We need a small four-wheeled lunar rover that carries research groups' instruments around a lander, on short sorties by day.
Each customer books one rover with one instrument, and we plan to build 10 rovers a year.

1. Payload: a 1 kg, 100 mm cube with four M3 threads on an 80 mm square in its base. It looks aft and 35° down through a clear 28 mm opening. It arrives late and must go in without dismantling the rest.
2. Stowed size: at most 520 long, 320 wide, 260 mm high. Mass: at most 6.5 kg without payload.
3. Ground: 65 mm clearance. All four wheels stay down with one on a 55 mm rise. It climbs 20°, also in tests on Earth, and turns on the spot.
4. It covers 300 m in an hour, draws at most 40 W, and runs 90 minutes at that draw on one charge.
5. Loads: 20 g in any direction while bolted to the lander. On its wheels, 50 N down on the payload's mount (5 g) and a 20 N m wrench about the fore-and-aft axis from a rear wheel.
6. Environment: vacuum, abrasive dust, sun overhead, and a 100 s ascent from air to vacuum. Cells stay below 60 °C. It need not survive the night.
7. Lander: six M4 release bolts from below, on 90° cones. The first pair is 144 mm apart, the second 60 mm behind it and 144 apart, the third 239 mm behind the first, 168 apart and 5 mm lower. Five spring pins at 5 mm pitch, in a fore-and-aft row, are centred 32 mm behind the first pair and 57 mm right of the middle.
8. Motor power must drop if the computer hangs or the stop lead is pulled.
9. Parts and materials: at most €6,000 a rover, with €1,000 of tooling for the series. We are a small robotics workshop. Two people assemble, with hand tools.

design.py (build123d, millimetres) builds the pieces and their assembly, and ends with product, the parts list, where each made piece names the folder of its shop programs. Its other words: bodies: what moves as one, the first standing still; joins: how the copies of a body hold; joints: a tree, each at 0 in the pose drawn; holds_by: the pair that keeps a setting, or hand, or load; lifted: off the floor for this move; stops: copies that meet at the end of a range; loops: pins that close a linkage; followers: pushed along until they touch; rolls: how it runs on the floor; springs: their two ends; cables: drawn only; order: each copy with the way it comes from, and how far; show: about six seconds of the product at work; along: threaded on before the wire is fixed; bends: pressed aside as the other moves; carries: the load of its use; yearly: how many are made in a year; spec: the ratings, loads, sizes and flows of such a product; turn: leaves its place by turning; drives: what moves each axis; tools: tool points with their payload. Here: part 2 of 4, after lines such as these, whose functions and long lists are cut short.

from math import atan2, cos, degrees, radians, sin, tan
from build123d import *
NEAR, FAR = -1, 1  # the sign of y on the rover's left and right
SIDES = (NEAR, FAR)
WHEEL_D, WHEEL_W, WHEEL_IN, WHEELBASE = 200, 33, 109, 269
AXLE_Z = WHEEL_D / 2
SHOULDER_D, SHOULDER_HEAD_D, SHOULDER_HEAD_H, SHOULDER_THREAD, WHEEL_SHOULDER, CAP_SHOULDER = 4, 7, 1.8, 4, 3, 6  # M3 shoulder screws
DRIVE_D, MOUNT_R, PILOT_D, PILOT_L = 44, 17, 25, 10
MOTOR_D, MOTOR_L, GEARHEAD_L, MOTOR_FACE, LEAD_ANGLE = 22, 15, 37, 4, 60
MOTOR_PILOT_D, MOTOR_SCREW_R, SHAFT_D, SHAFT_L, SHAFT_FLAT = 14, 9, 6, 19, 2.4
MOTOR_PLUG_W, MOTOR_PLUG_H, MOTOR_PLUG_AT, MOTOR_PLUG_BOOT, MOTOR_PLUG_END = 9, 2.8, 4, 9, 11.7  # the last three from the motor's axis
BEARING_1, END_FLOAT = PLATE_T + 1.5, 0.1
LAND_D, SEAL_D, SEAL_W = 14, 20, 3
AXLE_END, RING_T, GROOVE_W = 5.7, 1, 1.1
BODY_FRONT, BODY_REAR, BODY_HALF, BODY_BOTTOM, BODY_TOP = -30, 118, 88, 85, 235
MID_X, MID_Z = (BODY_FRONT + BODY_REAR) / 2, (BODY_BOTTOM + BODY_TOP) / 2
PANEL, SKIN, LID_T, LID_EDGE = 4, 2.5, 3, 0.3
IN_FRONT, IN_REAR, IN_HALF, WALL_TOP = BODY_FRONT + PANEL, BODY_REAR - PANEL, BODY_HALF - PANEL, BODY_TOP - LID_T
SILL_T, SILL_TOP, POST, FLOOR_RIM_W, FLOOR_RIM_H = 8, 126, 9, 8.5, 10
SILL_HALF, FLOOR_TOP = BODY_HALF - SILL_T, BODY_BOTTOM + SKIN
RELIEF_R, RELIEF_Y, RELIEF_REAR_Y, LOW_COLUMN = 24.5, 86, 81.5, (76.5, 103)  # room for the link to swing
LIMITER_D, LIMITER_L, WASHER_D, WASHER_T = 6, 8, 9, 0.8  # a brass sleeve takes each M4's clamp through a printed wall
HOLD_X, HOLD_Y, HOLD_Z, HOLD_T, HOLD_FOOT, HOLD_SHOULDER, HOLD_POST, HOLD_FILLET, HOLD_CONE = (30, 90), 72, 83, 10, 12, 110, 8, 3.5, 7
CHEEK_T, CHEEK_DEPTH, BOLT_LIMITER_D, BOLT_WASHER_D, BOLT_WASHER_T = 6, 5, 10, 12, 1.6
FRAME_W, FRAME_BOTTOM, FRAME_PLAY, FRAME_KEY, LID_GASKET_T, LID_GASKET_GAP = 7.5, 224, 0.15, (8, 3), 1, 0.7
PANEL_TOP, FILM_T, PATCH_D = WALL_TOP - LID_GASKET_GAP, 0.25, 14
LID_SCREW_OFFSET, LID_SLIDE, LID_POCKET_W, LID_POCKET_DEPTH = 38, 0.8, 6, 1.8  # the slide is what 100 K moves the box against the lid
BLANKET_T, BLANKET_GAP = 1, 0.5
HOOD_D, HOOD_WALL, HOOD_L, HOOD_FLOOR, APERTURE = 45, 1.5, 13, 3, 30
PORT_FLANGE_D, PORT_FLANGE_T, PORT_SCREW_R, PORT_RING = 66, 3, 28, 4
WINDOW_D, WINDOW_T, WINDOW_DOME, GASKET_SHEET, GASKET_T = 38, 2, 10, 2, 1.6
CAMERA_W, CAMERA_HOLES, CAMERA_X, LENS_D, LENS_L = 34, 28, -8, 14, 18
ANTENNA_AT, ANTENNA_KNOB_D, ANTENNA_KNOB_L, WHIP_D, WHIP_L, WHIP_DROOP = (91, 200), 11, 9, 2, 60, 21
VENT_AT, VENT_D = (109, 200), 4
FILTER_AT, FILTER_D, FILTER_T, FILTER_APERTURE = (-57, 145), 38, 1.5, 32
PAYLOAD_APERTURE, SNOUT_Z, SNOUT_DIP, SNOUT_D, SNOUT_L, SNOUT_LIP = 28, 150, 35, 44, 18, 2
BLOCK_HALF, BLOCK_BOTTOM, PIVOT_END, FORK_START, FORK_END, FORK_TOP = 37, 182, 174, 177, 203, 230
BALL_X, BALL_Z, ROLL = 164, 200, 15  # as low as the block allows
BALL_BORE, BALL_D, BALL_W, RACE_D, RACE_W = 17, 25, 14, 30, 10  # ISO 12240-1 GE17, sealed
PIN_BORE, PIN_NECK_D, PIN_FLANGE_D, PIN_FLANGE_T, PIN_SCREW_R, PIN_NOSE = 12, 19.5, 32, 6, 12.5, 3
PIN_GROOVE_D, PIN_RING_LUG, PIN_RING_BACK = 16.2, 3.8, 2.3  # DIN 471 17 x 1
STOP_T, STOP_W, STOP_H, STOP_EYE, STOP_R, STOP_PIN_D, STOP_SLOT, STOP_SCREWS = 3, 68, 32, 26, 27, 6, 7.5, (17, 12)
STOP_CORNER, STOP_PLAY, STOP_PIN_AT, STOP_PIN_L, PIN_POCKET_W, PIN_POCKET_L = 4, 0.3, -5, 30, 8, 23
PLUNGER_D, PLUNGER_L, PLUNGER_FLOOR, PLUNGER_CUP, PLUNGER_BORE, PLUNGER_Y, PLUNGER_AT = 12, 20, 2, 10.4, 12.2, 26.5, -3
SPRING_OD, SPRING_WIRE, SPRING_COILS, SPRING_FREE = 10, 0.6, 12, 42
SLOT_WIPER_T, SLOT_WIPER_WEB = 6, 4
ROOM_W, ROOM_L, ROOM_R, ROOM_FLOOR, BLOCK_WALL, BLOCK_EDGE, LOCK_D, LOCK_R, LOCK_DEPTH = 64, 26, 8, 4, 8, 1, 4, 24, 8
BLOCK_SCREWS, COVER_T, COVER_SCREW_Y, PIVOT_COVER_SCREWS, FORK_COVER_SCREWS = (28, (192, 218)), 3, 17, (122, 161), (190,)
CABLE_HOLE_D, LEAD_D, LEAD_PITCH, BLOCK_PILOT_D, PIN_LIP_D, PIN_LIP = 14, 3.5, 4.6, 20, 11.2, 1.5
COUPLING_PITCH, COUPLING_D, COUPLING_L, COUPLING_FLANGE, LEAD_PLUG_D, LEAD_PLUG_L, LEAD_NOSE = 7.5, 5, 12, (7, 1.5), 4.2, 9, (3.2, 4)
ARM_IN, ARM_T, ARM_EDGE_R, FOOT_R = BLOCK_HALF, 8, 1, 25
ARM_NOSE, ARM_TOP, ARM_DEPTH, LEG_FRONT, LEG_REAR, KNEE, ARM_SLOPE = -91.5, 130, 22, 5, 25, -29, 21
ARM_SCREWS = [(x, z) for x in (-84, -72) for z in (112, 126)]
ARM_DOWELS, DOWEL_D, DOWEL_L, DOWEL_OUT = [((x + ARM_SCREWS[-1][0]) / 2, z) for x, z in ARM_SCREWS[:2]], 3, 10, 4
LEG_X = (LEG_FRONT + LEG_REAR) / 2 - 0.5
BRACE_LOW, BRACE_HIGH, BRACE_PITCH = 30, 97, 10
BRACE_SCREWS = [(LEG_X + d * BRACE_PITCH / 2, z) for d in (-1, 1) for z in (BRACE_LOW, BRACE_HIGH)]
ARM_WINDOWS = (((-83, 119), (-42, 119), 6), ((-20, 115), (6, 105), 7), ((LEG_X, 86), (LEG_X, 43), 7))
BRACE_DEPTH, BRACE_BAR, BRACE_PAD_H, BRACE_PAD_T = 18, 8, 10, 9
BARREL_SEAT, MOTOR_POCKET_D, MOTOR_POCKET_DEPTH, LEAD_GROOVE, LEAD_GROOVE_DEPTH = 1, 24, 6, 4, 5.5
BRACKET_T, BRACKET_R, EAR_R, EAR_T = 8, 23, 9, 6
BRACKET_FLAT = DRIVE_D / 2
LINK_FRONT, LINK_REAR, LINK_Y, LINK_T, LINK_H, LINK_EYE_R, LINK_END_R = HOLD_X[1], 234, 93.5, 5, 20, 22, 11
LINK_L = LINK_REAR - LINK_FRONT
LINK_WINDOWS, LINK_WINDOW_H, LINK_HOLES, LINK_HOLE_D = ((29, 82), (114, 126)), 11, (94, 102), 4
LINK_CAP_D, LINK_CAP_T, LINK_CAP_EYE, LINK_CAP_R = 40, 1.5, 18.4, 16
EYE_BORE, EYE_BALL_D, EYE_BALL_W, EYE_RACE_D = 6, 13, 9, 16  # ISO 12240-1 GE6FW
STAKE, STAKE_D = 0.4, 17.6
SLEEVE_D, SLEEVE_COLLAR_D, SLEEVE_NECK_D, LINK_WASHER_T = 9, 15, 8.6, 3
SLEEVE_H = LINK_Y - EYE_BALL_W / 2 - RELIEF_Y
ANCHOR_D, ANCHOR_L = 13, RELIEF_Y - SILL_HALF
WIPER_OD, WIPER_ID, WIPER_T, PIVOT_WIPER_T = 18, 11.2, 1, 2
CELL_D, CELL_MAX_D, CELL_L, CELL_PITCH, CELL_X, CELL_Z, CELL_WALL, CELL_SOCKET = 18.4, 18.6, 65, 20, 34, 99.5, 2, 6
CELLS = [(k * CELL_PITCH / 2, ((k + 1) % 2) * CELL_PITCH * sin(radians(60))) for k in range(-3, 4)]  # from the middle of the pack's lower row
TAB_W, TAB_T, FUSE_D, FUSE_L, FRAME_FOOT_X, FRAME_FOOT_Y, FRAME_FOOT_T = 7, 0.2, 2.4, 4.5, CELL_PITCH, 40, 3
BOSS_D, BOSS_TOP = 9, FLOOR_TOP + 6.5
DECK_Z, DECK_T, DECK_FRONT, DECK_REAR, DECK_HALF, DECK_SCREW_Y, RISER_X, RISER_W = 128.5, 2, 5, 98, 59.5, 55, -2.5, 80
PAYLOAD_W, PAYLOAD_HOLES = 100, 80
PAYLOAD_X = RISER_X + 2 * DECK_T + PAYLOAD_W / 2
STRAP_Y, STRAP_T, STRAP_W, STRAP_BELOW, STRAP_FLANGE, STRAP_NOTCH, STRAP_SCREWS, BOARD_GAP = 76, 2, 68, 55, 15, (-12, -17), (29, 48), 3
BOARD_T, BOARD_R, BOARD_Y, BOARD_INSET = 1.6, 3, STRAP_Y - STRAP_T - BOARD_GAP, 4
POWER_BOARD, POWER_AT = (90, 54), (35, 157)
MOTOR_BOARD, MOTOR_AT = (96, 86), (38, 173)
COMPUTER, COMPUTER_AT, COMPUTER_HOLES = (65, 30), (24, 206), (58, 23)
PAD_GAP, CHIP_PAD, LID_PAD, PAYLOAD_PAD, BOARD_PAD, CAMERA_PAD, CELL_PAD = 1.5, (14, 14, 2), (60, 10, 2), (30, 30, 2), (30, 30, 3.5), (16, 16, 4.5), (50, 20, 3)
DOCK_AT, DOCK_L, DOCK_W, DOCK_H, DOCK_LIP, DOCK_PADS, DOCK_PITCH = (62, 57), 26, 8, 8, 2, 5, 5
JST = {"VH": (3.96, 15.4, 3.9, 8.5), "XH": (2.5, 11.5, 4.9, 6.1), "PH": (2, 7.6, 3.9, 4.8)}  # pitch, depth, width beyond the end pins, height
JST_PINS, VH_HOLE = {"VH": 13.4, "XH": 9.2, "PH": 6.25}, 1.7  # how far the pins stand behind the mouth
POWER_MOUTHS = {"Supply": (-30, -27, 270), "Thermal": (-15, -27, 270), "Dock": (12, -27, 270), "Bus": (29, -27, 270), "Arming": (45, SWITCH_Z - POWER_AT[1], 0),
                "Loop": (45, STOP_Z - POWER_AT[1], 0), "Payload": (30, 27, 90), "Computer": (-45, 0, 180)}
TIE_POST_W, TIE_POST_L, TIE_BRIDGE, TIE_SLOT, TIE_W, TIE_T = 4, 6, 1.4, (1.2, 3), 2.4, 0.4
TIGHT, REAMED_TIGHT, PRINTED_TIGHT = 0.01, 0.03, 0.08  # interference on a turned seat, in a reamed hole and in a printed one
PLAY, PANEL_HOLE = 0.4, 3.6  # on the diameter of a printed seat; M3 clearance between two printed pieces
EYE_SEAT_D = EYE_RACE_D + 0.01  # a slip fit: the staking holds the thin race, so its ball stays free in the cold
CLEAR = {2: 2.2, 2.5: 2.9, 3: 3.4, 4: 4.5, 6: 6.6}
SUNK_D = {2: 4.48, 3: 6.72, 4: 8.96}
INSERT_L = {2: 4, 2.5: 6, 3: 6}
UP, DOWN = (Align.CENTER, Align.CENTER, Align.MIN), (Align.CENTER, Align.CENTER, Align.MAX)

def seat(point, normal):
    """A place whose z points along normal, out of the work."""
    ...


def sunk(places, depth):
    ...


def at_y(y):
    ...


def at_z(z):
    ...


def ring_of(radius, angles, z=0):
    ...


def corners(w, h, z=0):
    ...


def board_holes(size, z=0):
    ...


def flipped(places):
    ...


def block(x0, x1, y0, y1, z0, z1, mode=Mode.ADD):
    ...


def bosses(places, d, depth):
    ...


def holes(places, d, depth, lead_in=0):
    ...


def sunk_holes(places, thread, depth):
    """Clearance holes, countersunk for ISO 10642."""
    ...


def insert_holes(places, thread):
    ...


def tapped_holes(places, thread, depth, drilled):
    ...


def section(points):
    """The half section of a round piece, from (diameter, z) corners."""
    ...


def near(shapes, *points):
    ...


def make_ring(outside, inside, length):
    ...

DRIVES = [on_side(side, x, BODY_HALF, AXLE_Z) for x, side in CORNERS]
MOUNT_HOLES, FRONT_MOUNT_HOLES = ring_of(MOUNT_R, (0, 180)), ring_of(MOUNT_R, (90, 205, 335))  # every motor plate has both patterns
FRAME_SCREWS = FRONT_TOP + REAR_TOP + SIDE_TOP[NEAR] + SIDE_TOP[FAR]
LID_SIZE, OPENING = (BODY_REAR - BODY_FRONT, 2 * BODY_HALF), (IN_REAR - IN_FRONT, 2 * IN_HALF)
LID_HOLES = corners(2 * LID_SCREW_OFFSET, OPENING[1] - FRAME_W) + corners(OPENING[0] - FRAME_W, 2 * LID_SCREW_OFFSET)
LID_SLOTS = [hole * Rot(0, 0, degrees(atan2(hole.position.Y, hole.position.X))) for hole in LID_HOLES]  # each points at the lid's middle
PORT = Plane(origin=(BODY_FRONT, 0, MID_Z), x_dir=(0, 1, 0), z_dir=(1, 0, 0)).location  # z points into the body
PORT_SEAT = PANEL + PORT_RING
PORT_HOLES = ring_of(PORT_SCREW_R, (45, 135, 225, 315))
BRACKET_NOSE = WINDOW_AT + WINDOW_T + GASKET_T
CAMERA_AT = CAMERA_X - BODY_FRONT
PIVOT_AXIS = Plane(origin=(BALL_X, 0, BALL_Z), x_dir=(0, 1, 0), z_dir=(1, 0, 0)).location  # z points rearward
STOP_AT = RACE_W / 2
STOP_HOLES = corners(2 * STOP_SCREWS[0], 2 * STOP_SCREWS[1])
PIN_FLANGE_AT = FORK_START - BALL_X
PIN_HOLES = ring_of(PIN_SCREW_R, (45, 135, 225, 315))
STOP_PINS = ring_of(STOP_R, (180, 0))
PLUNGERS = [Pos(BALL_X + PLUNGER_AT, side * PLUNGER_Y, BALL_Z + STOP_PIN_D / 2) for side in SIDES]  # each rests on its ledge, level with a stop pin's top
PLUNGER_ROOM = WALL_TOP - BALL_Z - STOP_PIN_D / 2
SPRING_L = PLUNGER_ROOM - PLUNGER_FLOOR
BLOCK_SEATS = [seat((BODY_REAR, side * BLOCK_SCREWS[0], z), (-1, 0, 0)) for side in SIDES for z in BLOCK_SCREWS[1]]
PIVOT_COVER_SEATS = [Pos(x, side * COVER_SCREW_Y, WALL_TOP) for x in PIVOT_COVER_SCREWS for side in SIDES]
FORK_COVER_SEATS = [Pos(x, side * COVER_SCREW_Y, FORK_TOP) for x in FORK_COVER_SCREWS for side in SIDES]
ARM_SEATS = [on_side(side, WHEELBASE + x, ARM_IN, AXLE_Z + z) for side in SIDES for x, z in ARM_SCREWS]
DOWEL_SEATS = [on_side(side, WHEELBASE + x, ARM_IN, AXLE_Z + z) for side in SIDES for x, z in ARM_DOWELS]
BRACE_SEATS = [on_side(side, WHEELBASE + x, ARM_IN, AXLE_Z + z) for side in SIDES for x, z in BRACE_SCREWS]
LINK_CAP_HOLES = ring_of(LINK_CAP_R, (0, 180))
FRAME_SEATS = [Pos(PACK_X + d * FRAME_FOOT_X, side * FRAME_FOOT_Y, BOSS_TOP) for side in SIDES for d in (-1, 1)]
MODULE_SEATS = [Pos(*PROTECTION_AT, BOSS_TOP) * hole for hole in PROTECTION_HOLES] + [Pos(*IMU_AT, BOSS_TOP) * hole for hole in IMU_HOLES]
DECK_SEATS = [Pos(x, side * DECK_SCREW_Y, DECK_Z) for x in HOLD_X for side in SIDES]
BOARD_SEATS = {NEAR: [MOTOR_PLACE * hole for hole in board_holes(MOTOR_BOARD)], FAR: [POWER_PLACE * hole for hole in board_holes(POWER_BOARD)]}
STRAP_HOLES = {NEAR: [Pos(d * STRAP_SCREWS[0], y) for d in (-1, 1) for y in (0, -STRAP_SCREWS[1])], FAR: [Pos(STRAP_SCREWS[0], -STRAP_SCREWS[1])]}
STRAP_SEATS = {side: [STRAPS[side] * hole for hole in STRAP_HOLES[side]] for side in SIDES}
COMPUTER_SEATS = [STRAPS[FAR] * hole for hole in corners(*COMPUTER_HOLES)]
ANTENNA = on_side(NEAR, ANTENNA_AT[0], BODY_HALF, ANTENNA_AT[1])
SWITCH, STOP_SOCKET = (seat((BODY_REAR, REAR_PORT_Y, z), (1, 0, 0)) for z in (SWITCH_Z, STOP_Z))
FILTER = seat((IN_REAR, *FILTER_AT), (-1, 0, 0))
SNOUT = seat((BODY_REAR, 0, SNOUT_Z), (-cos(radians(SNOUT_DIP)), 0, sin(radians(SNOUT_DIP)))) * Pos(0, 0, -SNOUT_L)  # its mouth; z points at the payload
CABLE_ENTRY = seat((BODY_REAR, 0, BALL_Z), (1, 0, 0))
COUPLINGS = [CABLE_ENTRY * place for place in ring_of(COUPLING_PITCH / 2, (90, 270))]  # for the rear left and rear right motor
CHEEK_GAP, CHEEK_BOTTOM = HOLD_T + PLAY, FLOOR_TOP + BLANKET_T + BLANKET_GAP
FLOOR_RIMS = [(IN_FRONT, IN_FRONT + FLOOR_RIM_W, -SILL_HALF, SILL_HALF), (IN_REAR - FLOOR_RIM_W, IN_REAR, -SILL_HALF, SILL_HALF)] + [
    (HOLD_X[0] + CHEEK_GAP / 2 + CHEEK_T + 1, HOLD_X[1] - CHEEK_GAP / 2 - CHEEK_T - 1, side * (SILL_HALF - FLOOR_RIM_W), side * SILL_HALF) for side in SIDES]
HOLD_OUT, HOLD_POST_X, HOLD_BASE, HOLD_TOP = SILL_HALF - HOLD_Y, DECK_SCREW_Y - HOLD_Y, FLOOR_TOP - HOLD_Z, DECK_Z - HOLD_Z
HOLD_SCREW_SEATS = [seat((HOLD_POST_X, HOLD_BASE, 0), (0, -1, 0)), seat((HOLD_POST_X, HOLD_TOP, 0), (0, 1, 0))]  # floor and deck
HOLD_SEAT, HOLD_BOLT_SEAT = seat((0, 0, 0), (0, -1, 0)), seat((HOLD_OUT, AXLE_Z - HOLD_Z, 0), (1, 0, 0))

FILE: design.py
HOLD_THREAD, HOLD_DRILLED, BOLT_THREAD, BOLT_DRILLED = 9, 11, 14, 16.5  # M4 and M6


def hold_down_outline():
    foot, back, front, shoulder = HOLD_FOOT / 2, HOLD_POST_X - HOLD_POST / 2, HOLD_POST_X + HOLD_POST / 2, HOLD_SHOULDER - HOLD_Z
    with BuildSketch() as bracket:
        Polygon((-foot, 0), (foot, 0), (HOLD_OUT, HOLD_OUT - foot), (HOLD_OUT, shoulder), (front, shoulder), (front, HOLD_TOP), (back, HOLD_TOP), (back, HOLD_BASE), (-foot, HOLD_BASE), align=None)
        fillet(near(bracket.vertices(), (front, shoulder), (-foot, HOLD_BASE)), HOLD_FILLET)
    return bracket.sketch


# For launch the lander's M4 release bolts draw the four brackets and both link brackets onto its cones, so body and fork are each held round their own weight:
# 360 N at most on a bolt at 20 g. A bracket carries the deck with its payload, the floor, and the side wall on an M6 (5 N m), with no plastic in that bolt's clamp
def make_hold_down_bracket():
    with BuildPart() as bracket:
        extrude(hold_down_outline(), HOLD_T / 2, both=True)
        tapped_holes([HOLD_SEAT], 4, HOLD_THREAD, HOLD_DRILLED)
        holes([HOLD_SEAT], 4, HOLD_THREAD, (HOLD_CONE - 4) / 2)
        tapped_holes([HOLD_BOLT_SEAT], 6, BOLT_THREAD, BOLT_DRILLED)
        tapped_holes(HOLD_SCREW_SEATS, 3, SMALL_THREAD, SMALL_DRILLED)
    return bracket.part


FRAME_PLACE = Pos(MID_X, 0, WALL_TOP)
FRAME_INSERTS = sunk(FRAME_SCREWS, PANEL + FRAME_PLAY) + [FRAME_PLACE * hole for hole in LID_HOLES]


def make_top_frame():  # takes the panels' top screws, and grows and shrinks with the panels; the lid seats on it and its inserts
    high = WALL_TOP - FRAME_BOTTOM
    with BuildPart() as frame:
        with BuildSketch():
            RectangleRounded(OPENING[0] - 2 * FRAME_PLAY, OPENING[1] - 2 * FRAME_PLAY, 1)
            RectangleRounded(OPENING[0] - 2 * FRAME_W, OPENING[1] - 2 * FRAME_W, 3, mode=Mode.SUBTRACT)
        extrude(amount=-high)
        chamfer(frame.faces().sort_by(Axis.Z)[0].outer_wire().edges(), 0.5)
        holes([FRAME_PLACE.inverse() * place for place in FRAME_INSERTS], 4, high)
        block(OPENING[0] / 2 - PANEL - PLAY, OPENING[0] / 2, -FRAME_KEY[0] / 2 - PLAY, FRAME_KEY[0] / 2 + PLAY, -high, FRAME_KEY[1] + PLAY - high, Mode.SUBTRACT)
    return frame.part


def make_lid_gasket():
    with BuildPart() as gasket:
        with BuildSketch():
            Rectangle(LID_SIZE[0] - 2 * LID_EDGE, LID_SIZE[1] - 2 * LID_EDGE)
            Rectangle(*OPENING, mode=Mode.SUBTRACT)
        extrude(amount=LID_GASKET_T)
    return gasket.part


def lid_outline():
    with BuildSketch() as lid:
        Rectangle(*LID_SIZE)
        with Locations(*LID_SLOTS):
            SlotCenterToCenter(2 * LID_SLIDE, CLEAR[3], mode=Mode.SUBTRACT)
    return lid.sketch


def make_lid():
    """The radiator, painted white under its film. It fits both ways round, rests on the top frame, and slides under its screws (0.2 N m) as the box grows and shrinks."""
    with BuildPart() as lid:
        extrude(lid_outline(), LID_T, dir=(0, 0, 1))
        chamfer(lid.faces().sort_by(Axis.Z)[-1].outer_wire().edges(), LID_EDGE)
        with BuildSketch(at_z(LID_T)), Locations(*LID_SLOTS):
            SlotCenterToCenter(2 * LID_SLIDE, LID_POCKET_W)
        extrude(amount=-LID_POCKET_DEPTH, mode=Mode.SUBTRACT)
    return lid.part


def make_radiator_film():
    with BuildPart() as film:
        with BuildSketch():
            Rectangle(LID_SIZE[0] - 2 * LID_EDGE, LID_SIZE[1] - 2 * LID_EDGE)
            with Locations(*LID_SLOTS):
                SlotCenterToCenter(2 * LID_SLIDE, LID_POCKET_W + PLAY, mode=Mode.SUBTRACT)
        extrude(amount=FILM_T)
    return film.part


def make_screw_patch():  # of the same film: it shuts a lid screw's slot against dust, and is peeled off to open the lid
    with BuildPart() as patch:
        Cylinder(PATCH_D / 2, FILM_T, align=UP)
    return patch.part


def blanket(wall, limits, rounds, windows=()):
    """A flat pattern on a wall: its limits and windows as (x0, x1, y0, y1) there, and round cut-outs as (seats, diameter). Each tie post gets a window."""
    flat = BLANKETS[wall].inverse()
    posts = [[(flat * place * Rot(90, 0, 0) * corner).position for corner in corners(TIE_POST_W, TIE_POST_L)] for place, _ in ties_on(wall)]
    posts = [(min(p.X for p in post), max(p.X for p in post), min(p.Y for p in post), max(p.Y for p in post)) for post in posts]
    with BuildPart() as pattern:
        block(*limits, 0, BLANKET_T)
        for seats, d in rounds:
            spots = [(flat * spot).position for spot in seats]
            holes([Pos(spot.X, spot.Y, BLANKET_T) for spot in spots], d + 2 * BLANKET_GAP, BLANKET_T)
        for x0, x1, y0, y1 in [*windows, *posts]:
            block(x0 - BLANKET_GAP, x1 + BLANKET_GAP, min(y0, y1) - BLANKET_GAP, max(y0, y1) + BLANKET_GAP, 0, BLANKET_T, Mode.SUBTRACT)
    return pattern.part


BLANKETS = {"floor": Pos(0, 0, FLOOR_TOP), "front": seat((IN_FRONT, 0, 0), (1, 0, 0)), "rear": seat((IN_REAR - PANEL - BLANKET_T, 0, 0), (1, 0, 0)),
            NEAR: at_y(BLANKET_T - SILL_HALF).location, FAR: at_y(SILL_HALF).location}
BLANKET_HALF, BLANKET_BOTTOM, BLANKET_TOP = BODY_HALF - POST - 1 - BLANKET_GAP, BODY_BOTTOM + FLOOR_RIM_H + BLANKET_GAP, FRAME_BOTTOM - BLANKET_GAP


def make_floor_blanket():
    dock = (DOCK_AT[0] - DOCK_L / 2 - DOCK_LIP, DOCK_AT[0] + DOCK_L / 2 + DOCK_LIP, DOCK_AT[1] - DOCK_W / 2 - DOCK_LIP, DOCK_AT[1] + DOCK_W / 2 + DOCK_LIP)
    brackets = [(x - HOLD_T / 2, x + HOLD_T / 2, side * (DECK_SCREW_Y - HOLD_POST / 2), side * SILL_HALF) for x in HOLD_X for side in SIDES]
    return blanket("floor", (IN_FRONT, IN_REAR, -BLANKET_HALF, BLANKET_HALF), [(FRAME_SEATS + MODULE_SEATS, BOSS_D)], FLOOR_RIMS + brackets + [dock])


def make_front_blanket():
    return blanket("front", (-BLANKET_HALF, BLANKET_HALF, BLANKET_BOTTOM, BLANKET_TOP), [([PORT], PORT_FLANGE_D)])


def make_rear_blanket():
    low_posts = [(y - POST / 2, y + POST / 2, BODY_BOTTOM, LOW_COLUMN[1] + POST / 2) for y in (-LOW_COLUMN[0], LOW_COLUMN[0])]
    beam = SNOUT * Pos(0, 0, SNOUT_L + 2 * PANEL / cos(radians(SNOUT_DIP)))
    return blanket("rear", (-BLANKET_HALF, BLANKET_HALF, BLANKET_BOTTOM, BLANKET_TOP),
                   [(BLOCK_SEATS, WASHER_D), ([CABLE_ENTRY], BLOCK_PILOT_D), ([beam], WINDOW_D), ([FILTER], FILTER_APERTURE), ([SWITCH, STOP_SOCKET], 15)], low_posts)


def side_blanket(side):
    rounds = [([DRIVES[SIDES.index(side)]], DRIVE_D), (BOARD_SEATS[side] + STRAP_SEATS[side], BOSS_D), ([ANTENNA], 15) if side == NEAR else (COMPUTER_SEATS, BOSS_D - 1)]
    cheeks = [(x - CHEEK_GAP / 2 - CHEEK_T, x + CHEEK_GAP / 2 + CHEEK_T, CHEEK_BOTTOM, HOLD_SHOULDER) for x in HOLD_X]
    return blanket(side, (IN_FRONT + POST + BLANKET_GAP, IN_REAR - POST - BLANKET_GAP, BLANKET_BOTTOM, BLANKET_TOP), rounds, cheeks)


def make_left_blanket():
    return side_blanket(NEAR)


def make_right_blanket():
    return side_blanket(FAR)


def make_camera_hood():
    bore, room, back = HOOD_D - 2 * HOOD_WALL, WINDOW_D + 1, PORT_SEAT + PORT_FLANGE_T
    with BuildPart() as hood:
        revolve(section([(bore, -HOOD_L), (HOOD_D - 0.8, -HOOD_L), (HOOD_D, -HOOD_L + 0.4), (HOOD_D, PORT_SEAT), (PORT_FLANGE_D, PORT_SEAT), (PORT_FLANGE_D, back),
                         (room + 1, back), (room, back - 0.5), (room, -1), (APERTURE, -1), (APERTURE + 1, -HOOD_FLOOR), (bore, -HOOD_FLOOR)]), Axis.Z)
        holes(sunk(PORT_HOLES, -back), CLEAR[2.5], PORT_FLANGE_T)
    return hood.part


def make_camera_bracket():  # its nose presses the window onto the hood
    front, back = PORT_SEAT + PORT_FLANGE_T, PORT_SEAT + 2 * PORT_FLANGE_T
    posts = corners(CAMERA_HOLES, CAMERA_HOLES, CAMERA_AT)
    with BuildPart() as bracket:
        revolve(section([(APERTURE, BRACKET_NOSE), (WINDOW_D - 0.4, BRACKET_NOSE), (WINDOW_D + 0.6, BRACKET_NOSE + 0.5), (WINDOW_D + 0.6, front),
                         (PORT_FLANGE_D, front), (PORT_FLANGE_D, back), (APERTURE, back)]), Axis.Z)
        bosses(posts, 6.5, CAMERA_AT - back)
        insert_holes(posts, 2)
        holes(sunk(PORT_HOLES, -back), CLEAR[2.5], PORT_FLANGE_T)
    return bracket.part


def make_window_gasket():
    return make_ring(WINDOW_D + 0.6, APERTURE, GASKET_SHEET)


def make_cell_frame():
    foot_z = BOSS_TOP - CELL_Z
    with BuildPart() as frame:
        with BuildSketch(at_z(-CELL_SOCKET)):
            with BuildLine():
                for cell in CELLS:
                    CenterArc(cell, CELL_D / 2 + CELL_WALL - 0.2, 0, 360)
            make_hull()
        extrude(amount=CELL_SOCKET + CELL_WALL)
        for way in (-1, 1):
            block(way * FRAME_FOOT_X - 3.5, way * FRAME_FOOT_X + 3.5, foot_z, foot_z + FRAME_FOOT_T, CELL_WALL, FRAME_FOOT_Y - CELL_L / 2 + 4)
        holes([seat((way * FRAME_FOOT_X, foot_z + FRAME_FOOT_T, FRAME_FOOT_Y - CELL_L / 2), (0, 1, 0)) for way in (-1, 1)], CLEAR[3], FRAME_FOOT_T)
        holes([Pos(*cell) for cell in CELLS], CELL_MAX_D + PLAY, CELL_SOCKET)
        # Windows for the tabs
        with BuildSketch():
            for a, b in zip(CELLS[0:6:2], CELLS[1:6:2]):
                SlotCenterPoint(((a[0] + b[0]) / 2, (a[1] + b[1]) / 2), b, TAB_W + 1)
            with Locations(CELLS[6]):
                Circle(TAB_W / 2 + 1.5)
        extrude(amount=CELL_WALL, mode=Mode.SUBTRACT)
    return frame.part


DECK_PLACE = Pos(PAYLOAD_X, 0, DECK_Z)
FLANGE_TOP = WALL_TOP - PAD_GAP  # of the deck's riser and both straps, and of the payload
RISER_FRONT, RISER_H = RISER_X - PAYLOAD_X, FLANGE_TOP - DECK_Z


def deck_outline():
    with BuildSketch() as deck:
        with Locations(((DECK_FRONT + DECK_REAR) / 2 - PAYLOAD_X, 0)):
            RectangleRounded(DECK_REAR - DECK_FRONT, 2 * DECK_HALF, 4)
        with Locations(*[DECK_PLACE.inverse() * place for place in DECK_SEATS]):
            Circle(CLEAR[3] / 2, mode=Mode.SUBTRACT)
        with GridLocations(PAYLOAD_HOLES, PAYLOAD_HOLES, 2, 2):
            Circle(CLEAR[3] / 2, mode=Mode.SUBTRACT)
    return deck.sketch


# A 100 mm payload cube is screwed to the deck from below, on the bench, by four M3 that stand 80 apart. Both go down into the body and then forward onto the camera's pad,
# and the deck's own screws are reached beside the cube. The riser leads the heat of camera, cells and payload to the lid, and the cube's top meets a pad of its own there
def make_payload_deck():
    root, front, back = DECK_FRONT - PAYLOAD_X, RISER_FRONT, RISER_FRONT + DECK_T
    with BuildPart() as deck:
        extrude(deck_outline(), DECK_T)
        with BuildSketch(Plane.XZ) as riser:
            Polygon((root, 0), (root, DECK_T), (back, DECK_T), (back, RISER_H), (back - STRAP_FLANGE, RISER_H), (back - STRAP_FLANGE, RISER_H - DECK_T),
                    (front, RISER_H - DECK_T), (front, 0), align=None)
            fillet(near(riser.vertices(), (front, 0), (back, RISER_H)), 2 * DECK_T)
            fillet(near(riser.vertices(), (back, DECK_T), (front, RISER_H - DECK_T)), DECK_T)
        extrude(amount=RISER_W / 2, both=True)
    return deck.part


STRAP_TOP = FLANGE_TOP - COMPUTER_AT[1]


def strap_outline(side, top):
    """A strap's face, up to that height. It lies behind the middle of its board, and keeps clear of the headers' pins."""
    with BuildSketch() as strap:
        with Locations((0, (top - STRAP_BELOW) / 2)):
            Rectangle(STRAP_W, top + STRAP_BELOW)
        with Locations(*STRAP_HOLES[side]):
            Circle(CLEAR[3] / 2, mode=Mode.SUBTRACT)
        if side == FAR:
            with Locations(STRAP_NOTCH):
                Rectangle(STRAP_W, STRAP_BELOW, align=Align.MAX, mode=Mode.SUBTRACT)
            with GridLocations(*COMPUTER_HOLES, 2, 2):
                Circle(CLEAR[2.5] / 2, mode=Mode.SUBTRACT)
    return strap.sketch


def heat_strap(side):
    knee = STRAP_TOP - 3 * STRAP_T
    with BuildPart() as strap:
        extrude(strap_outline(side, knee), STRAP_T)
        with BuildSketch(Plane.YZ) as flange:
            Polygon((knee, 0), (STRAP_TOP, 0), (STRAP_TOP, STRAP_FLANGE), (STRAP_TOP - STRAP_T, STRAP_FLANGE), (STRAP_TOP - STRAP_T, STRAP_T), (knee, STRAP_T), align=None)
            fillet(near(flange.vertices(), (STRAP_TOP, 0)), 2 * STRAP_T)
            fillet(near(flange.vertices(), (STRAP_TOP - STRAP_T, STRAP_T)), STRAP_T)
        extrude(amount=STRAP_W / 2, both=True)
    return strap.part


def make_heat_strap():  # leads the heat of computer and power board to the lid
    return heat_strap(FAR)


def make_motor_board_strap():
    return heat_strap(NEAR)


def circuit_board(size):
    with BuildPart() as board:
        with BuildSketch():
            RectangleRounded(*size, BOARD_R)
        extrude(amount=BOARD_T)
        holes(board_holes(size, BOARD_T), 3.2, BOARD_T)
    return board.part


def make_power_board():
    x, y, _ = POWER_MOUTHS["Supply"]
    with BuildPart() as board:
        add(circuit_board(POWER_BOARD))
        holes([Pos(x + d * JST["VH"][0] / 2, y + JST_PINS["VH"], BOARD_T) for d in (-1, 1)], VH_HOLE, BOARD_T)
    return board.part


def make_motor_board():
    return circuit_board(MOTOR_BOARD)


# ---------------------------------------------------------------- rear fork
def from_ball(places):
    """Places as the two blocks see them: about the ball's centre, with z rearward and y up."""
    return [PIVOT_AXIS.inverse() * place for place in places]


def stop_arc(width, middle=0):
    """The line that a stop pin runs along, in a slot of that width which ends at the full roll."""
    sweep = ROLL + 0.7 - degrees((width - STOP_PIN_D) / 2 / STOP_R)
    with BuildLine(mode=Mode.PRIVATE):
        return CenterArc((0, 0), STOP_R, middle - sweep, 2 * sweep)


BLOCK_FLOOR = BLOCK_BOTTOM - BALL_Z
PIVOT_FRONT, PIVOT_REAR, PIVOT_TOP = BODY_REAR - BALL_X, PIVOT_END - BALL_X, WALL_TOP - BALL_Z
ROOM_AT, ROOM_DEPTH = PIVOT_FRONT + BLOCK_WALL + ROOM_L / 2, PIVOT_TOP - BLOCK_FLOOR - ROOM_FLOOR
BLOCK_PILOT_L, BLOCK_PILOT_EYE, RACE_SHOULDER_D, PIN_POCKET_FLOOR, LOCK = 3, BLOCK_PILOT_D - 4, RACE_D - 3, STOP_PIN_AT - 1.5, Pos(0, LOCK_R)
BLOCK_THREAD, BLOCK_DRILLED, SMALL_THREAD, SMALL_DRILLED = 11.5, 14, 7, 9.5  # M4 and M3


def stop_recess():
    with BuildSketch() as recess:
        RectangleRounded(STOP_W + 2 * STOP_PLAY, STOP_H + 2 * STOP_PLAY, STOP_CORNER + STOP_PLAY)
    return recess.sketch


def make_pivot_block():
    with BuildPart() as pivot:
        block(-BLOCK_HALF, BLOCK_HALF, BLOCK_FLOOR, PIVOT_TOP, PIVOT_FRONT, PIVOT_REAR)
        chamfer(pivot.edges().filter_by(Axis.Y).group_by(Axis.Z)[-1], BLOCK_EDGE)
        # Cable room, pilot and threads toward the body
        with BuildSketch(at_y(PIVOT_TOP)), Locations((0, ROOM_AT)):
            RectangleRounded(ROOM_W, ROOM_L, ROOM_R)
        extrude(amount=ROOM_DEPTH, mode=Mode.SUBTRACT)
        pilot = flipped([Pos(0, 0, PIVOT_FRONT - BLOCK_PILOT_L)])
        bosses(pilot, BLOCK_PILOT_D, BLOCK_PILOT_L)
        holes(pilot, BLOCK_PILOT_EYE, BLOCK_PILOT_L)
        holes(flipped(from_ball(COUPLINGS)), COUPLING_D + PLAY, COUPLING_L)
        tapped_holes(from_ball(BLOCK_SEATS), 4, BLOCK_THREAD, BLOCK_DRILLED)
        # Recess for the stop plate, bored seat of the bearing, and the hole for a pin that locks the fork on the bench
        extrude(Pos(0, 0, STOP_AT) * stop_recess(), PIVOT_REAR, mode=Mode.SUBTRACT)
        holes([Pos(0, 0, STOP_AT)], RACE_D - TIGHT, RACE_W, 0.5)
        holes([Pos(0, 0, STOP_AT)], RACE_SHOULDER_D, 2 * RACE_W)
        holes(sunk([LOCK], -PIVOT_REAR), LOCK_D, LOCK_DEPTH)
        tapped_holes(sunk(STOP_HOLES, -STOP_AT) + from_ball(PIVOT_COVER_SEATS), 3, SMALL_THREAD, SMALL_DRILLED)
        # The stop pins swing in two pockets, under the plungers' bores
        with BuildSketch(at_z(STOP_AT)), GridLocations(2 * PLUNGER_Y, 0, 2, 1):
            SlotOverall(PIN_POCKET_L, PIN_POCKET_W, rotation=90)
        extrude(amount=PIN_POCKET_FLOOR - STOP_AT, mode=Mode.SUBTRACT)
        holes(from_ball(sunk(PLUNGERS, -PLUNGER_ROOM)), PLUNGER_BORE, PLUNGER_ROOM, 0.5)
    return pivot.part


PLUNGER_OUTSIDE = [(PLUNGER_D - 0.6, 0), (PLUNGER_D, 0.3), (PLUNGER_D, PLUNGER_L)]


# Whichever stop pin rises lifts a plunger off its ledge, against 1.7 to 2.5 N: 0.05 to 0.07 N m bring the fork back to level.
# On the Moon the rear axle's load gives 0.2 N m even 25 degrees downhill, so all four wheels stay down
def make_plunger():
    with BuildPart() as plunger:
        revolve(section([(0, 0), *PLUNGER_OUTSIDE, (PLUNGER_CUP, PLUNGER_L), (PLUNGER_CUP, PLUNGER_FLOOR), (0, PLUNGER_FLOOR)]), Axis.Z)
    return plunger.part


def make_centring_spring():
    return make_ring(SPRING_OD, SPRING_OD - 2 * SPRING_WIRE, SPRING_L)


def make_pivot_wiper():  # closes the stop plate's eye round the pin's neck
    return make_ring(RACE_D, PIN_NECK_D - 0.3, PIVOT_WIPER_T)


# A soft collar round each stop slot shuts the pin's pocket and the plunger's bore against dust. The fork block's face covers it over the whole roll,
# slides on its PTFE skin (0.02 N m for the pair), and squeezes it by 1, give or take 0.6 as the fork pitches
def make_slot_wiper():
    arc = stop_arc(STOP_PIN_D + PLAY)
    with BuildPart() as wiper:
        with BuildSketch():
            SlotArc(arc, STOP_PIN_D + PLAY + 2 * SLOT_WIPER_WEB)
            SlotArc(arc, STOP_PIN_D + PLAY, mode=Mode.SUBTRACT)
        extrude(amount=SLOT_WIPER_T)
    return wiper.part


def stop_plate_outline():
    arcs = [stop_arc(STOP_SLOT, middle) for middle in (0, 180)]
    with BuildSketch() as plate:
        RectangleRounded(STOP_W, STOP_H, STOP_CORNER)
        Circle(STOP_EYE / 2, mode=Mode.SUBTRACT)
        for arc in arcs:
            SlotArc(arc, STOP_SLOT, mode=Mode.SUBTRACT)
        with Locations(*STOP_HOLES):
            Circle(CLEAR[3] / 2, mode=Mode.SUBTRACT)
    return plate.sketch

def make_stop_plate():  # keeps the spherical bearing in and ends the roll
    with BuildPart() as plate:
        extrude(stop_plate_outline(), STOP_T)
    return plate.part


PIN_START, PIN_END, PIN_RIM_D = -BALL_W / 2 - PIN_NOSE, PIN_FLANGE_AT + PIN_FLANGE_T, PIN_FLANGE_D - 0.05
PIN_OUTSIDE = [(BALL_BORE - 1, PIN_START), (BALL_BORE + TIGHT, PIN_START + 0.5), (BALL_BORE + TIGHT, BALL_W / 2), (PIN_NECK_D, BALL_W / 2), (PIN_NECK_D, PIN_FLANGE_AT),
               (PIN_RIM_D - 0.6, PIN_FLANGE_AT), (PIN_RIM_D, PIN_FLANGE_AT + 0.3), (PIN_RIM_D, PIN_END - 0.5), (PIN_RIM_D - 1, PIN_END)]
PIN_INSIDE = [(PIN_LIP_D + 0.8, PIN_START), (PIN_LIP_D, PIN_START + 0.4), (PIN_LIP_D, PIN_START + PIN_LIP), (PIN_BORE, PIN_START + PIN_LIP), (PIN_BORE, PIN_END - 0.6), (PIN_BORE + 1.2, PIN_END)]
PIN_GROOVE_AT = -BALL_W / 2 - END_FLOAT - RING_T


def make_pivot_pin():  # hollow, for the rear motors' leads
    with BuildPart() as pin:
        revolve(section(PIN_OUTSIDE + PIN_INSIDE[::-1]), Axis.Z)
        revolve(section([(PIN_GROOVE_D, PIN_GROOVE_AT), (RACE_D, PIN_GROOVE_AT), (RACE_D, PIN_GROOVE_AT + GROOVE_W), (PIN_GROOVE_D, PIN_GROOVE_AT + GROOVE_W)]), Axis.Z, mode=Mode.SUBTRACT)
        holes(sunk(PIN_HOLES, -PIN_END), 3, PIN_FLANGE_T)
    return pin.part


FORK_REAR, PIN_SCREW_SEAT, PIN_SCREW_ROOM = FORK_END - BALL_X, PIN_FLANGE_AT + 20.5, 6.2
STOP_PIN_DEPTH, DOWEL_DEPTH = STOP_PIN_AT + STOP_PIN_L - PIN_FLANGE_AT + 1, DOWEL_L - DOWEL_OUT + 1


def fork_outline():
    with BuildSketch() as fork:
        with Locations((0, BLOCK_FLOOR)):
            Rectangle(2 * BLOCK_HALF, FORK_TOP - BLOCK_BOTTOM, align=(Align.CENTER, Align.MIN))
        chamfer(fork.vertices().group_by(Axis.Y)[0], BLOCK_EDGE)
    return fork.sketch


def make_fork_block():
    front, rear = PIN_FLANGE_AT, FORK_REAR
    with BuildPart() as fork:
        extrude(Pos(0, 0, front) * fork_outline(), rear - front, dir=(0, 0, 1))
        # Seat for the pin's flange, cable bore and holes
        holes(flipped([Pos(0, 0, front)]), PIN_FLANGE_D, PIN_FLANGE_T, 0.5)
        holes([Pos(0, 0, rear)], CABLE_HOLE_D, rear - PIN_END - PIN_LIP, 1)
        holes([Pos(0, 0, rear)], PIN_LIP_D, rear - front)
        holes(sunk(PIN_HOLES, -rear), CLEAR[3], rear - front)
        holes(sunk(PIN_HOLES, -rear), PIN_SCREW_ROOM, rear - PIN_SCREW_SEAT)
        holes(sunk([LOCK], -rear), LOCK_D, rear - front)
        holes(flipped(sunk(STOP_PINS, -front)), STOP_PIN_D - REAMED_TIGHT, STOP_PIN_DEPTH, 0.3)
        holes(from_ball(DOWEL_SEATS), DOWEL_D - REAMED_TIGHT, DOWEL_DEPTH, 0.3)
        tapped_holes(from_ball(ARM_SEATS + FORK_COVER_SEATS), 3, SMALL_THREAD, SMALL_DRILLED)
    return fork.part


def cover_holes(seats):
    return [Pos(place.position.X - BALL_X, place.position.Y, COVER_T) for place in seats]


def cover(x0, x1, seats):
    with BuildPart() as plate:
        with BuildSketch(), Locations(((x0 + x1) / 2 - BALL_X, 0)):
            RectangleRounded(x1 - x0, 2 * BLOCK_HALF + 1, 1)
        extrude(amount=COVER_T)
        sunk_holes(cover_holes(seats), 3, COVER_T)
    return plate.part


def make_pivot_cover():
    return cover(BODY_REAR + 0.3, PIVOT_END + 0.5, PIVOT_COVER_SEATS)


def make_fork_cover():
    return cover(FORK_START + 0.5, FORK_END, FORK_COVER_SEATS)


def arm_outline():
    """The cranked arm with its leg, foot and three windows."""
    fall = tan(radians(ARM_SLOPE))
    under, under_knee = ARM_TOP - ARM_DEPTH, KNEE - ARM_DEPTH * tan(radians(ARM_SLOPE / 2))
    knee, shoulder = (KNEE, ARM_TOP), (LEG_REAR, ARM_TOP - (LEG_REAR - KNEE) * fall)
    crook, crotch = (under_knee, under), (LEG_FRONT, under - (LEG_FRONT - under_knee) * fall)
    with BuildSketch() as arm:
        Polygon((ARM_NOSE, ARM_TOP), (ARM_NOSE, under), crook, crotch, (LEG_FRONT, FOOT_R), (0, FOOT_R), (0, 0), (LEG_REAR, 0), shoulder, knee, align=None)
        Circle(FOOT_R)
        for points, radius in (([knee, crook], 20), ([shoulder], 16), ([crotch], 7), ([(LEG_FRONT, FOOT_R)], 4), ([(ARM_NOSE, ARM_TOP), (ARM_NOSE, under)], 2)):
            fillet(near(arm.vertices(), *points), radius)
        for start, end, width in ARM_WINDOWS:
            SlotCenterPoint(((start[0] + end[0]) / 2, (start[1] + end[1]) / 2), end, width, mode=Mode.SUBTRACT)
    return arm.sketch


LEAD_WAY = [(0, 0), (LEG_X, LEG_X * tan(radians(LEAD_ANGLE))), (LEG_X, ARM_WINDOWS[2][1][1])]
LEAD_BEND_R, DOWEL_HOLE, DOWEL_HOLE_DEPTH = 12, DOWEL_D + 0.02, DOWEL_OUT + 1


def make_left_arm():
    with BuildPart() as arm:
        extrude(arm_outline(), ARM_T, dir=(0, 0, 1))
        fillet(arm.faces().sort_by(Axis.Z)[-1].outer_wire().edges(), ARM_EDGE_R)
        # Register for the barrel, room for the motor's end, and the lead's groove
        holes([Pos(0, 0, ARM_T)], DRIVE_D, BARREL_SEAT)
        holes([Pos(0, 0, ARM_T)], MOTOR_POCKET_D, MOTOR_POCKET_DEPTH)
        with BuildSketch(at_z(ARM_T)):
            with BuildLine():
                FilletPolyline(*LEAD_WAY, radius=LEAD_BEND_R)
                offset(amount=LEAD_GROOVE / 2)
            make_face()
        extrude(amount=LEAD_GROOVE_DEPTH, dir=(0, 0, -1), mode=Mode.SUBTRACT)
        holes([Pos(x, y, ARM_T) for x, y in ARM_SCREWS + BRACE_SCREWS], CLEAR[3], ARM_T)
        sunk_holes(flipped(MOUNT_HOLES), 4, ARM_T)
        holes(flipped([Pos(x, y) for x, y in ARM_DOWELS]), DOWEL_HOLE, DOWEL_HOLE_DEPTH, 0.3)  # two dowels take the wheel's moment off the screws
    return arm.part


def make_right_arm():
    left = make_left_arm()
    with BuildPart() as arm:
        add(left)
        mirror(about=Plane.YZ, mode=Mode.REPLACE)
    return arm.part


BRACE_PLACE = Pos(WHEELBASE + LEG_X, 0, AXLE_Z + (BRACE_LOW + BRACE_HIGH) / 2)
BRACE_LEAD_Y = 22


def make_brace():
    rise = (BRACE_HIGH - BRACE_LOW) / 2
    with BuildPart() as brace:
        with BuildSketch(Plane.YZ) as cross:
            for way in (-1, 1):
                SlotCenterPoint((0, 0), (ARM_IN - BRACE_PAD_T / 2 - 0.5, way * rise), BRACE_BAR)
            waist = cross.vertices().filter_by(lambda v: abs(v.X) + abs(v.Y) < BRACE_BAR)
            fillet(waist, 12)
            with GridLocations(2 * ARM_IN - BRACE_PAD_T, 2 * rise, 2, 2):
                RectangleRounded(BRACE_PAD_T, BRACE_PAD_H, 1)
        extrude(amount=BRACE_DEPTH / 2, both=True)
        insert_holes([BRACE_PLACE.inverse() * place for place in BRACE_SEATS], 3)
        holes([Pos(0, side * BRACE_LEAD_Y, rise) for side in SIDES], 5, rise - 8)  # for the leads
    return brace.part


EAR_X = LINK_REAR - WHEELBASE
BRACKET_SEATS = [seat((0, d * BRACKET_FLAT, BRACKET_T / 2), (0, d, 0)) for d in (-1, 1)]
BRACKET_WALL, BRACKET_CONE = BRACKET_FLAT - PILOT_D / 2, BRACKET_T - 2


def link_bracket_outline():
    with BuildSketch() as bracket:
        Circle(BRACKET_R)
        Rectangle(2 * BRACKET_R + 1, 2 * BRACKET_FLAT, mode=Mode.INTERSECT)
        SlotCenterPoint((EAR_X / 2, 0), (EAR_X, 0), 2 * EAR_R)
        fillet(bracket.vertices().filter_by(lambda v: -BRACKET_R < v.X < -BRACKET_R / 2), 6)
    return bracket.sketch


def make_link_bracket():
    with BuildPart() as bracket:
        extrude(link_bracket_outline(), BRACKET_T, dir=(0, 0, 1))
        block(2 * EAR_X, -BRACKET_R - 0.5, -BRACKET_R, BRACKET_R, EAR_T, BRACKET_T, Mode.SUBTRACT)
        holes([Pos(0, 0, BRACKET_T)], PILOT_D, BRACKET_T, 0.3)
        holes(sunk(MOUNT_HOLES, -BRACKET_T), CLEAR[4], BRACKET_T)
        holes([Pos(EAR_X, 0, EAR_T)], SLEEVE_D, EAR_T, 0.3)
        # The lower M4 ties the fork down for launch, and the upper one takes a lifting eye; the motor plate's pilot closes both
        holes(BRACKET_SEATS, 4, BRACKET_WALL + 1, (BRACKET_CONE - 4) / 2)
    return bracket.part


def link_outline():
    with BuildSketch() as link:
        Rectangle(LINK_L, LINK_H, align=(Align.MIN, Align.CENTER))
        Circle(LINK_EYE_R)
        with Locations((LINK_L, 0)):
            Circle(LINK_END_R)
        fillet(link.vertices().filter_by(lambda v: abs(abs(v.Y) - LINK_H / 2) < 0.01), 10)
        for start, end in LINK_WINDOWS:
            SlotCenterPoint(((start + end) / 2, 0), (end, 0), LINK_WINDOW_H, mode=Mode.SUBTRACT)
    return link.sketch


def link_blank():
    with BuildPart() as link:
        extrude(link_outline(), LINK_T / 2, both=True)
        holes([Pos(x, 0, LINK_T / 2) for x in (0, LINK_L)], EYE_SEAT_D, LINK_T)
        holes([Pos(x, 0, LINK_T / 2) for x in LINK_HOLES], LINK_HOLE_D, LINK_T)
        holes(sunk(LINK_CAP_HOLES, -LINK_T / 2), 3, LINK_T)
    return link.part


def make_lower_link():
    """As fitted: a ring punch has staked both faces over the chamfers of each bearing's race."""
    blank, face = link_blank(), LINK_T / 2
    with BuildPart() as lip:
        revolve(section([(EYE_SEAT_D, face - STAKE), (EYE_SEAT_D, face), (EYE_SEAT_D - 2 * STAKE, face)]), Axis.Z)
    with BuildPart() as groove:
        revolve(section([(STAKE_D - STAKE, face), (STAKE_D + STAKE, face), (STAKE_D, face - 0.8 * STAKE)]), Axis.Z)
    with BuildPart() as link:
        add(blank)
        with Locations(*[Pos(x, 0) * Rot(turn, 0, 0) for x in (0, LINK_L) for turn in (0, 180)]):
            add(lip.part)
            add(groove.part, mode=Mode.SUBTRACT)
    return link.part


def link_cap_outline():
    with BuildSketch() as cap:
        Circle(LINK_CAP_D / 2)
        Circle(LINK_CAP_EYE / 2, mode=Mode.SUBTRACT)
        with Locations(*LINK_CAP_HOLES):
            Circle(CLEAR[3] / 2, mode=Mode.SUBTRACT)
    return cap.sketch


def make_link_cap():
    with BuildPart() as cap:
        extrude(link_cap_outline(), LINK_CAP_T)
    return cap.part


SLEEVE_END = -EAR_T + 0.3  # short of its hole's end, so that the collar seats
SLEEVE_OUTSIDE = [(SLEEVE_D - 0.63, SLEEVE_END), (SLEEVE_D - 0.03, SLEEVE_END + 0.3), (SLEEVE_D - 0.03, 0), (SLEEVE_COLLAR_D, 0), (SLEEVE_COLLAR_D, 1),
                  (SLEEVE_NECK_D, SLEEVE_H - 1.3), (SLEEVE_NECK_D, SLEEVE_H)]
SLEEVE_BORE = EYE_BORE + 0.1


def make_link_sleeve():  # stands the link's ball off its seat
    with BuildPart() as sleeve:
        revolve(section([(SLEEVE_BORE, SLEEVE_END), *SLEEVE_OUTSIDE, (SLEEVE_BORE, SLEEVE_H)]), Axis.Z)
    return sleeve.part


ANCHOR_OUTSIDE = [(ANCHOR_D, 0), (ANCHOR_D, 0.5 - ANCHOR_L), (ANCHOR_D - 0.6, -ANCHOR_L)]
ANCHOR_INSIDE = [(SLEEVE_D + 0.6, 0), (SLEEVE_D, -0.3), (SLEEVE_D, -ANCHOR_L)]


def make_link_anchor():  # a knurled bush through the side panel: the front bolt clamps ball, sleeve and bush onto the hold-down bracket, which is its nut
    with BuildPart() as anchor:
        revolve(section(ANCHOR_OUTSIDE + ANCHOR_INSIDE[::-1]), Axis.Z)
    return anchor.part


def make_link_wiper():  # rides on the ball and covers the bearing's liner
    return make_ring(WIPER_OD, WIPER_ID, WIPER_T)


# ---------------------------------------------------------------- bought parts
def hex_socket(across, top, depth):
    with BuildSketch(at_z(top)) as key:
        RegularPolygon(across / 2, 6, major_radius=False)
    extrude(key.sketch, -depth, mode=Mode.SUBTRACT)


def shank(d, length):
    return [(0, -length), (0.77 * d, -length), (d, -length + 0.12 * d)]


def make_button_screw(d, length):
    head, high, key = {2.5: (4.7, 1.4, 1.5), 3: (5.7, 1.65, 2), 4: (7.6, 2.2, 2.5), 6: (10.5, 3.3, 4)}[d]
    with BuildPart() as screw:
        revolve(section([*shank(d, length), (d, 0), (head, 0), (head, 0.15 * high), (0.9 * head, 0.4 * high), (0.7 * head, 0.75 * high), (0.45 * head, high), (0, high)]), Axis.Z)
        hex_socket(key, high, 0.6 * high)
    return screw.part


def make_cap_screw(d, length):
    head, key = {2: (3.8, 1.5), 3: (5.5, 2.5), 4: (7, 3)}[d]
    with BuildPart() as screw:
        revolve(section([*shank(d, length), (d, 0), (head, 0), (head, 0.9 * d), (0.9 * head, d), (0, d)]), Axis.Z)
        hex_socket(key, d, 0.55 * d)
    return screw.part


def make_sunk_screw(d, length):
    with BuildPart() as screw:
        revolve(section([*shank(d, length), (d, (d - SUNK_D[d]) / 2), (SUNK_D[d], 0), (0, 0)]), Axis.Z)
        hex_socket({2: 1.3, 3: 2, 4: 2.5}[d], 0, 0.44 * d)
    return screw.part


def make_shoulder_screw(shoulder):
    with BuildPart() as screw:
        revolve(section([*shank(3, shoulder + SHOULDER_THREAD), (3, -shoulder), (SHOULDER_D, -shoulder), (SHOULDER_D, 0), (SHOULDER_HEAD_D, 0),
                         (SHOULDER_HEAD_D, SHOULDER_HEAD_H - 0.3), (SHOULDER_HEAD_D - 0.6, SHOULDER_HEAD_H), (0, SHOULDER_HEAD_H)]), Axis.Z)
        hex_socket(2, SHOULDER_HEAD_H, 1.3)
    return screw.part


def make_insert(d):
    with BuildPart() as insert:
        bosses([Pos()], d + 1, INSERT_L[d])
        holes([Pos()], d, INSERT_L[d])
    return insert.part


def make_nut(d, across, high, collar=0):
    with BuildPart() as nut:
        with BuildSketch():
            RegularPolygon(across / 2, 6, major_radius=False)
        extrude(amount=high)
        Cylinder(0.45 * across, high + collar, align=UP)
        holes([Pos(0, 0, high + collar)], d, high + collar)
    return nut.part


def make_dowel(d, length):
    with BuildPart() as pin:
        Cylinder(d / 2, length, align=UP)
        chamfer(pin.edges().filter_by(GeomType.CIRCLE), d / 10)
    return pin.part


def make_circlip(groove, lug, back):
    """DIN 471, as it sits in its groove: widest at the back, with two lugs for the pliers."""
    with BuildPart() as ring:
        with BuildSketch():
            Circle(groove / 2 + lug)
            Rectangle(2 * groove, 2 * lug + 1, align=(Align.MIN, Align.CENTER), mode=Mode.INTERSECT)
            with Locations((-back / 4, 0)):
                Circle(groove / 2 + 0.75 * back)
            Circle(groove / 2, mode=Mode.SUBTRACT)
            Rectangle(2 * groove, 1, align=(Align.MIN, Align.CENTER), mode=Mode.SUBTRACT)
            with Locations((groove / 2 + lug / 2 - 0.3, 0)), GridLocations(0, lug + 1, 1, 2):
                Circle(0.85, mode=Mode.SUBTRACT)
        extrude(amount=RING_T)
    return ring.part


def make_ball(d, bore, width):
    with BuildPart() as ball:
        Sphere(d / 2)
        Box(d + 1, d + 1, width, mode=Mode.INTERSECT)
        Cylinder(bore / 2, width, mode=Mode.SUBTRACT)
    return ball.part


def make_race(d, ball, width):
    with BuildPart() as race:
        Cylinder(d / 2, width)
        chamfer(race.edges().filter_by(GeomType.CIRCLE), STAKE)
        Sphere(ball / 2 + 0.04, mode=Mode.SUBTRACT)
    return race.part


def make_lip_seal():
    with BuildPart() as seal:
        revolve(section([(SEAL_D + 0.09, 0), (SEAL_D + 0.09, SEAL_W), (SEAL_D - 1.6, SEAL_W), (SEAL_D - 1.6, 1), (LAND_D + 2.4, 1), (LAND_D + 1.2, SEAL_W), (LAND_D, SEAL_W),
                         (LAND_D, SEAL_W - 0.6), (LAND_D + 1.2, 0)]), Axis.Z)
    return seal.part


MOTOR_BACK = MOTOR_FACE - GEARHEAD_L - MOTOR_L
LEAD_AT = MOTOR_BACK + 1.8


def make_gearmotor():  # it has no lead, but a socket in its end cap, and so passes the 25 bores
    seam = MOTOR_FACE - GEARHEAD_L
    with BuildPart() as motor:
        revolve(section([(0, MOTOR_BACK), (MOTOR_D - 1, MOTOR_BACK), (MOTOR_D, MOTOR_BACK + 0.5), (MOTOR_D, seam - 0.5), (MOTOR_D - 1, seam), (MOTOR_D, seam + 0.5),
                         (MOTOR_D, MOTOR_FACE), (MOTOR_PILOT_D - 0.02, MOTOR_FACE), (MOTOR_PILOT_D - 0.02, MOTOR_FACE + 1), (SHAFT_D + 0.06, MOTOR_FACE + 1),
                         (SHAFT_D + 0.06, MOTOR_FACE - 8), (0, MOTOR_FACE - 8)]), Axis.Z)
        holes(ring_of(MOTOR_SCREW_R, range(0, 360, 60), MOTOR_FACE), 2, 4)
        block(MOTOR_PLUG_AT, MOTOR_D, -MOTOR_PLUG_W / 2, MOTOR_PLUG_W / 2, LEAD_AT - MOTOR_PLUG_H / 2, LEAD_AT + MOTOR_PLUG_H / 2, Mode.SUBTRACT)
    return motor.part


def make_motor_plug():
    wide, narrow = MOTOR_PLUG_W / 2 + 0.03, LEAD_D / 2 + 0.1
    with BuildPart() as plug:
        with BuildSketch(at_z(LEAD_AT)):
            Polygon((MOTOR_PLUG_AT, -wide), (MOTOR_PLUG_BOOT, -wide), (MOTOR_PLUG_END, -narrow), (MOTOR_PLUG_END, narrow), (MOTOR_PLUG_BOOT, wide), (MOTOR_PLUG_AT, wide), align=None)
        extrude(amount=MOTOR_PLUG_H / 2, both=True)
    return plug.part


def make_gearmotor_shaft():
    with BuildPart() as shaft:
        bosses([Pos(0, 0, MOTOR_FACE + SHAFT_L)], SHAFT_D, SHAFT_L + 7.95)
        chamfer(shaft.edges().sort_by(Axis.Z)[-1], 0.5)
        block(-SHAFT_D, SHAFT_D, SHAFT_FLAT, SHAFT_D, MOTOR_FACE + 1, MOTOR_FACE + SHAFT_L, Mode.SUBTRACT)
    return shaft.part


def make_window():
    with BuildPart() as window:
        with BuildSketch(Plane.XZ):
            with BuildLine():
                Polyline((APERTURE / 2 - 1, 0), (WINDOW_D / 2, 0), (WINDOW_D / 2, WINDOW_T), (APERTURE / 2 - 2, WINDOW_T))
                TangentArc((0, WINDOW_T - WINDOW_DOME), (APERTURE / 2 - 2, WINDOW_T), tangent=(1, 0))
                Line((0, WINDOW_T - WINDOW_DOME), (0, -WINDOW_DOME))
                TangentArc((0, -WINDOW_DOME), (APERTURE / 2 - 1, 0), tangent=(1, 0))
            make_face()
        revolve(axis=Axis.Z)
    return window.part


def make_payload_window():
    with BuildPart() as window:
        bosses([Pos()], WINDOW_D, WINDOW_T)
    return window.part


def make_camera():
    with BuildPart() as camera:
        Box(CAMERA_W, CAMERA_W, BOARD_T, align=UP)
        Box(16, 16, 7, align=DOWN)
        bosses([Pos()], LENS_D, LENS_L)  # M12 x 0.5 lens
        block(7, 13, -5, 5, BOARD_T, BOARD_T + 3.5)
        holes(corners(CAMERA_HOLES, CAMERA_HOLES, BOARD_T), CLEAR[2], BOARD_T)
    return camera.part


def make_antenna():
    with BuildPart() as antenna:
        Cylinder(ANTENNA_KNOB_D / 2, ANTENNA_KNOB_L, align=UP)
        fillet(antenna.edges().sort_by(Axis.Z)[-1], 2.5)
        bosses([Pos()], 6, PANEL + 5)
        with Locations(Pos(0, 0, ANTENNA_KNOB_L - 4) * Rot(0, 0, WHIP_DROOP) * Rot(0, -90, 0)):
            Cylinder(WHIP_D / 2, WHIP_L, align=UP)
            Cone(WHIP_D, WHIP_D / 2, 14, align=UP)
    return antenna.part


def make_vent_plug():
    with BuildPart() as plug:
        bosses([Pos(0, 0, -1)], VENT_D, 5)
    return plug.part


def make_vent_filter():
    with BuildPart() as disc:
        bosses([Pos()], FILTER_D, FILTER_T)
    return disc.part


def make_tie(d):
    """A turn of lacing tape round a bundle and through its post's eye."""
    with BuildSketch() as room:
        with BuildLine():
            CenterArc((0, 0), d / 2, 0, 360)
            Polyline((-TIE_POST_W / 2, -d / 2), (-TIE_POST_W / 2, -d / 2 - TIE_BRIDGE), (TIE_POST_W / 2, -d / 2 - TIE_BRIDGE), (TIE_POST_W / 2, -d / 2))
        make_hull()
    with BuildPart() as tie:
        with BuildSketch():
            add(room.sketch)
            offset(amount=TIE_T)
            add(room.sketch, mode=Mode.SUBTRACT)
        extrude(amount=TIE_W / 2, both=True)
    return tie.part


def make_grommet():
    with BuildPart() as grommet:
        Cylinder(CABLE_HOLE_D / 2 + 2, 1, align=UP)
        bosses([Pos()], CABLE_HOLE_D + 1.2, 7)
        holes(ring_of(LEAD_PITCH / 2, (90, 270), 1), LEAD_D, 8)
    return grommet.part
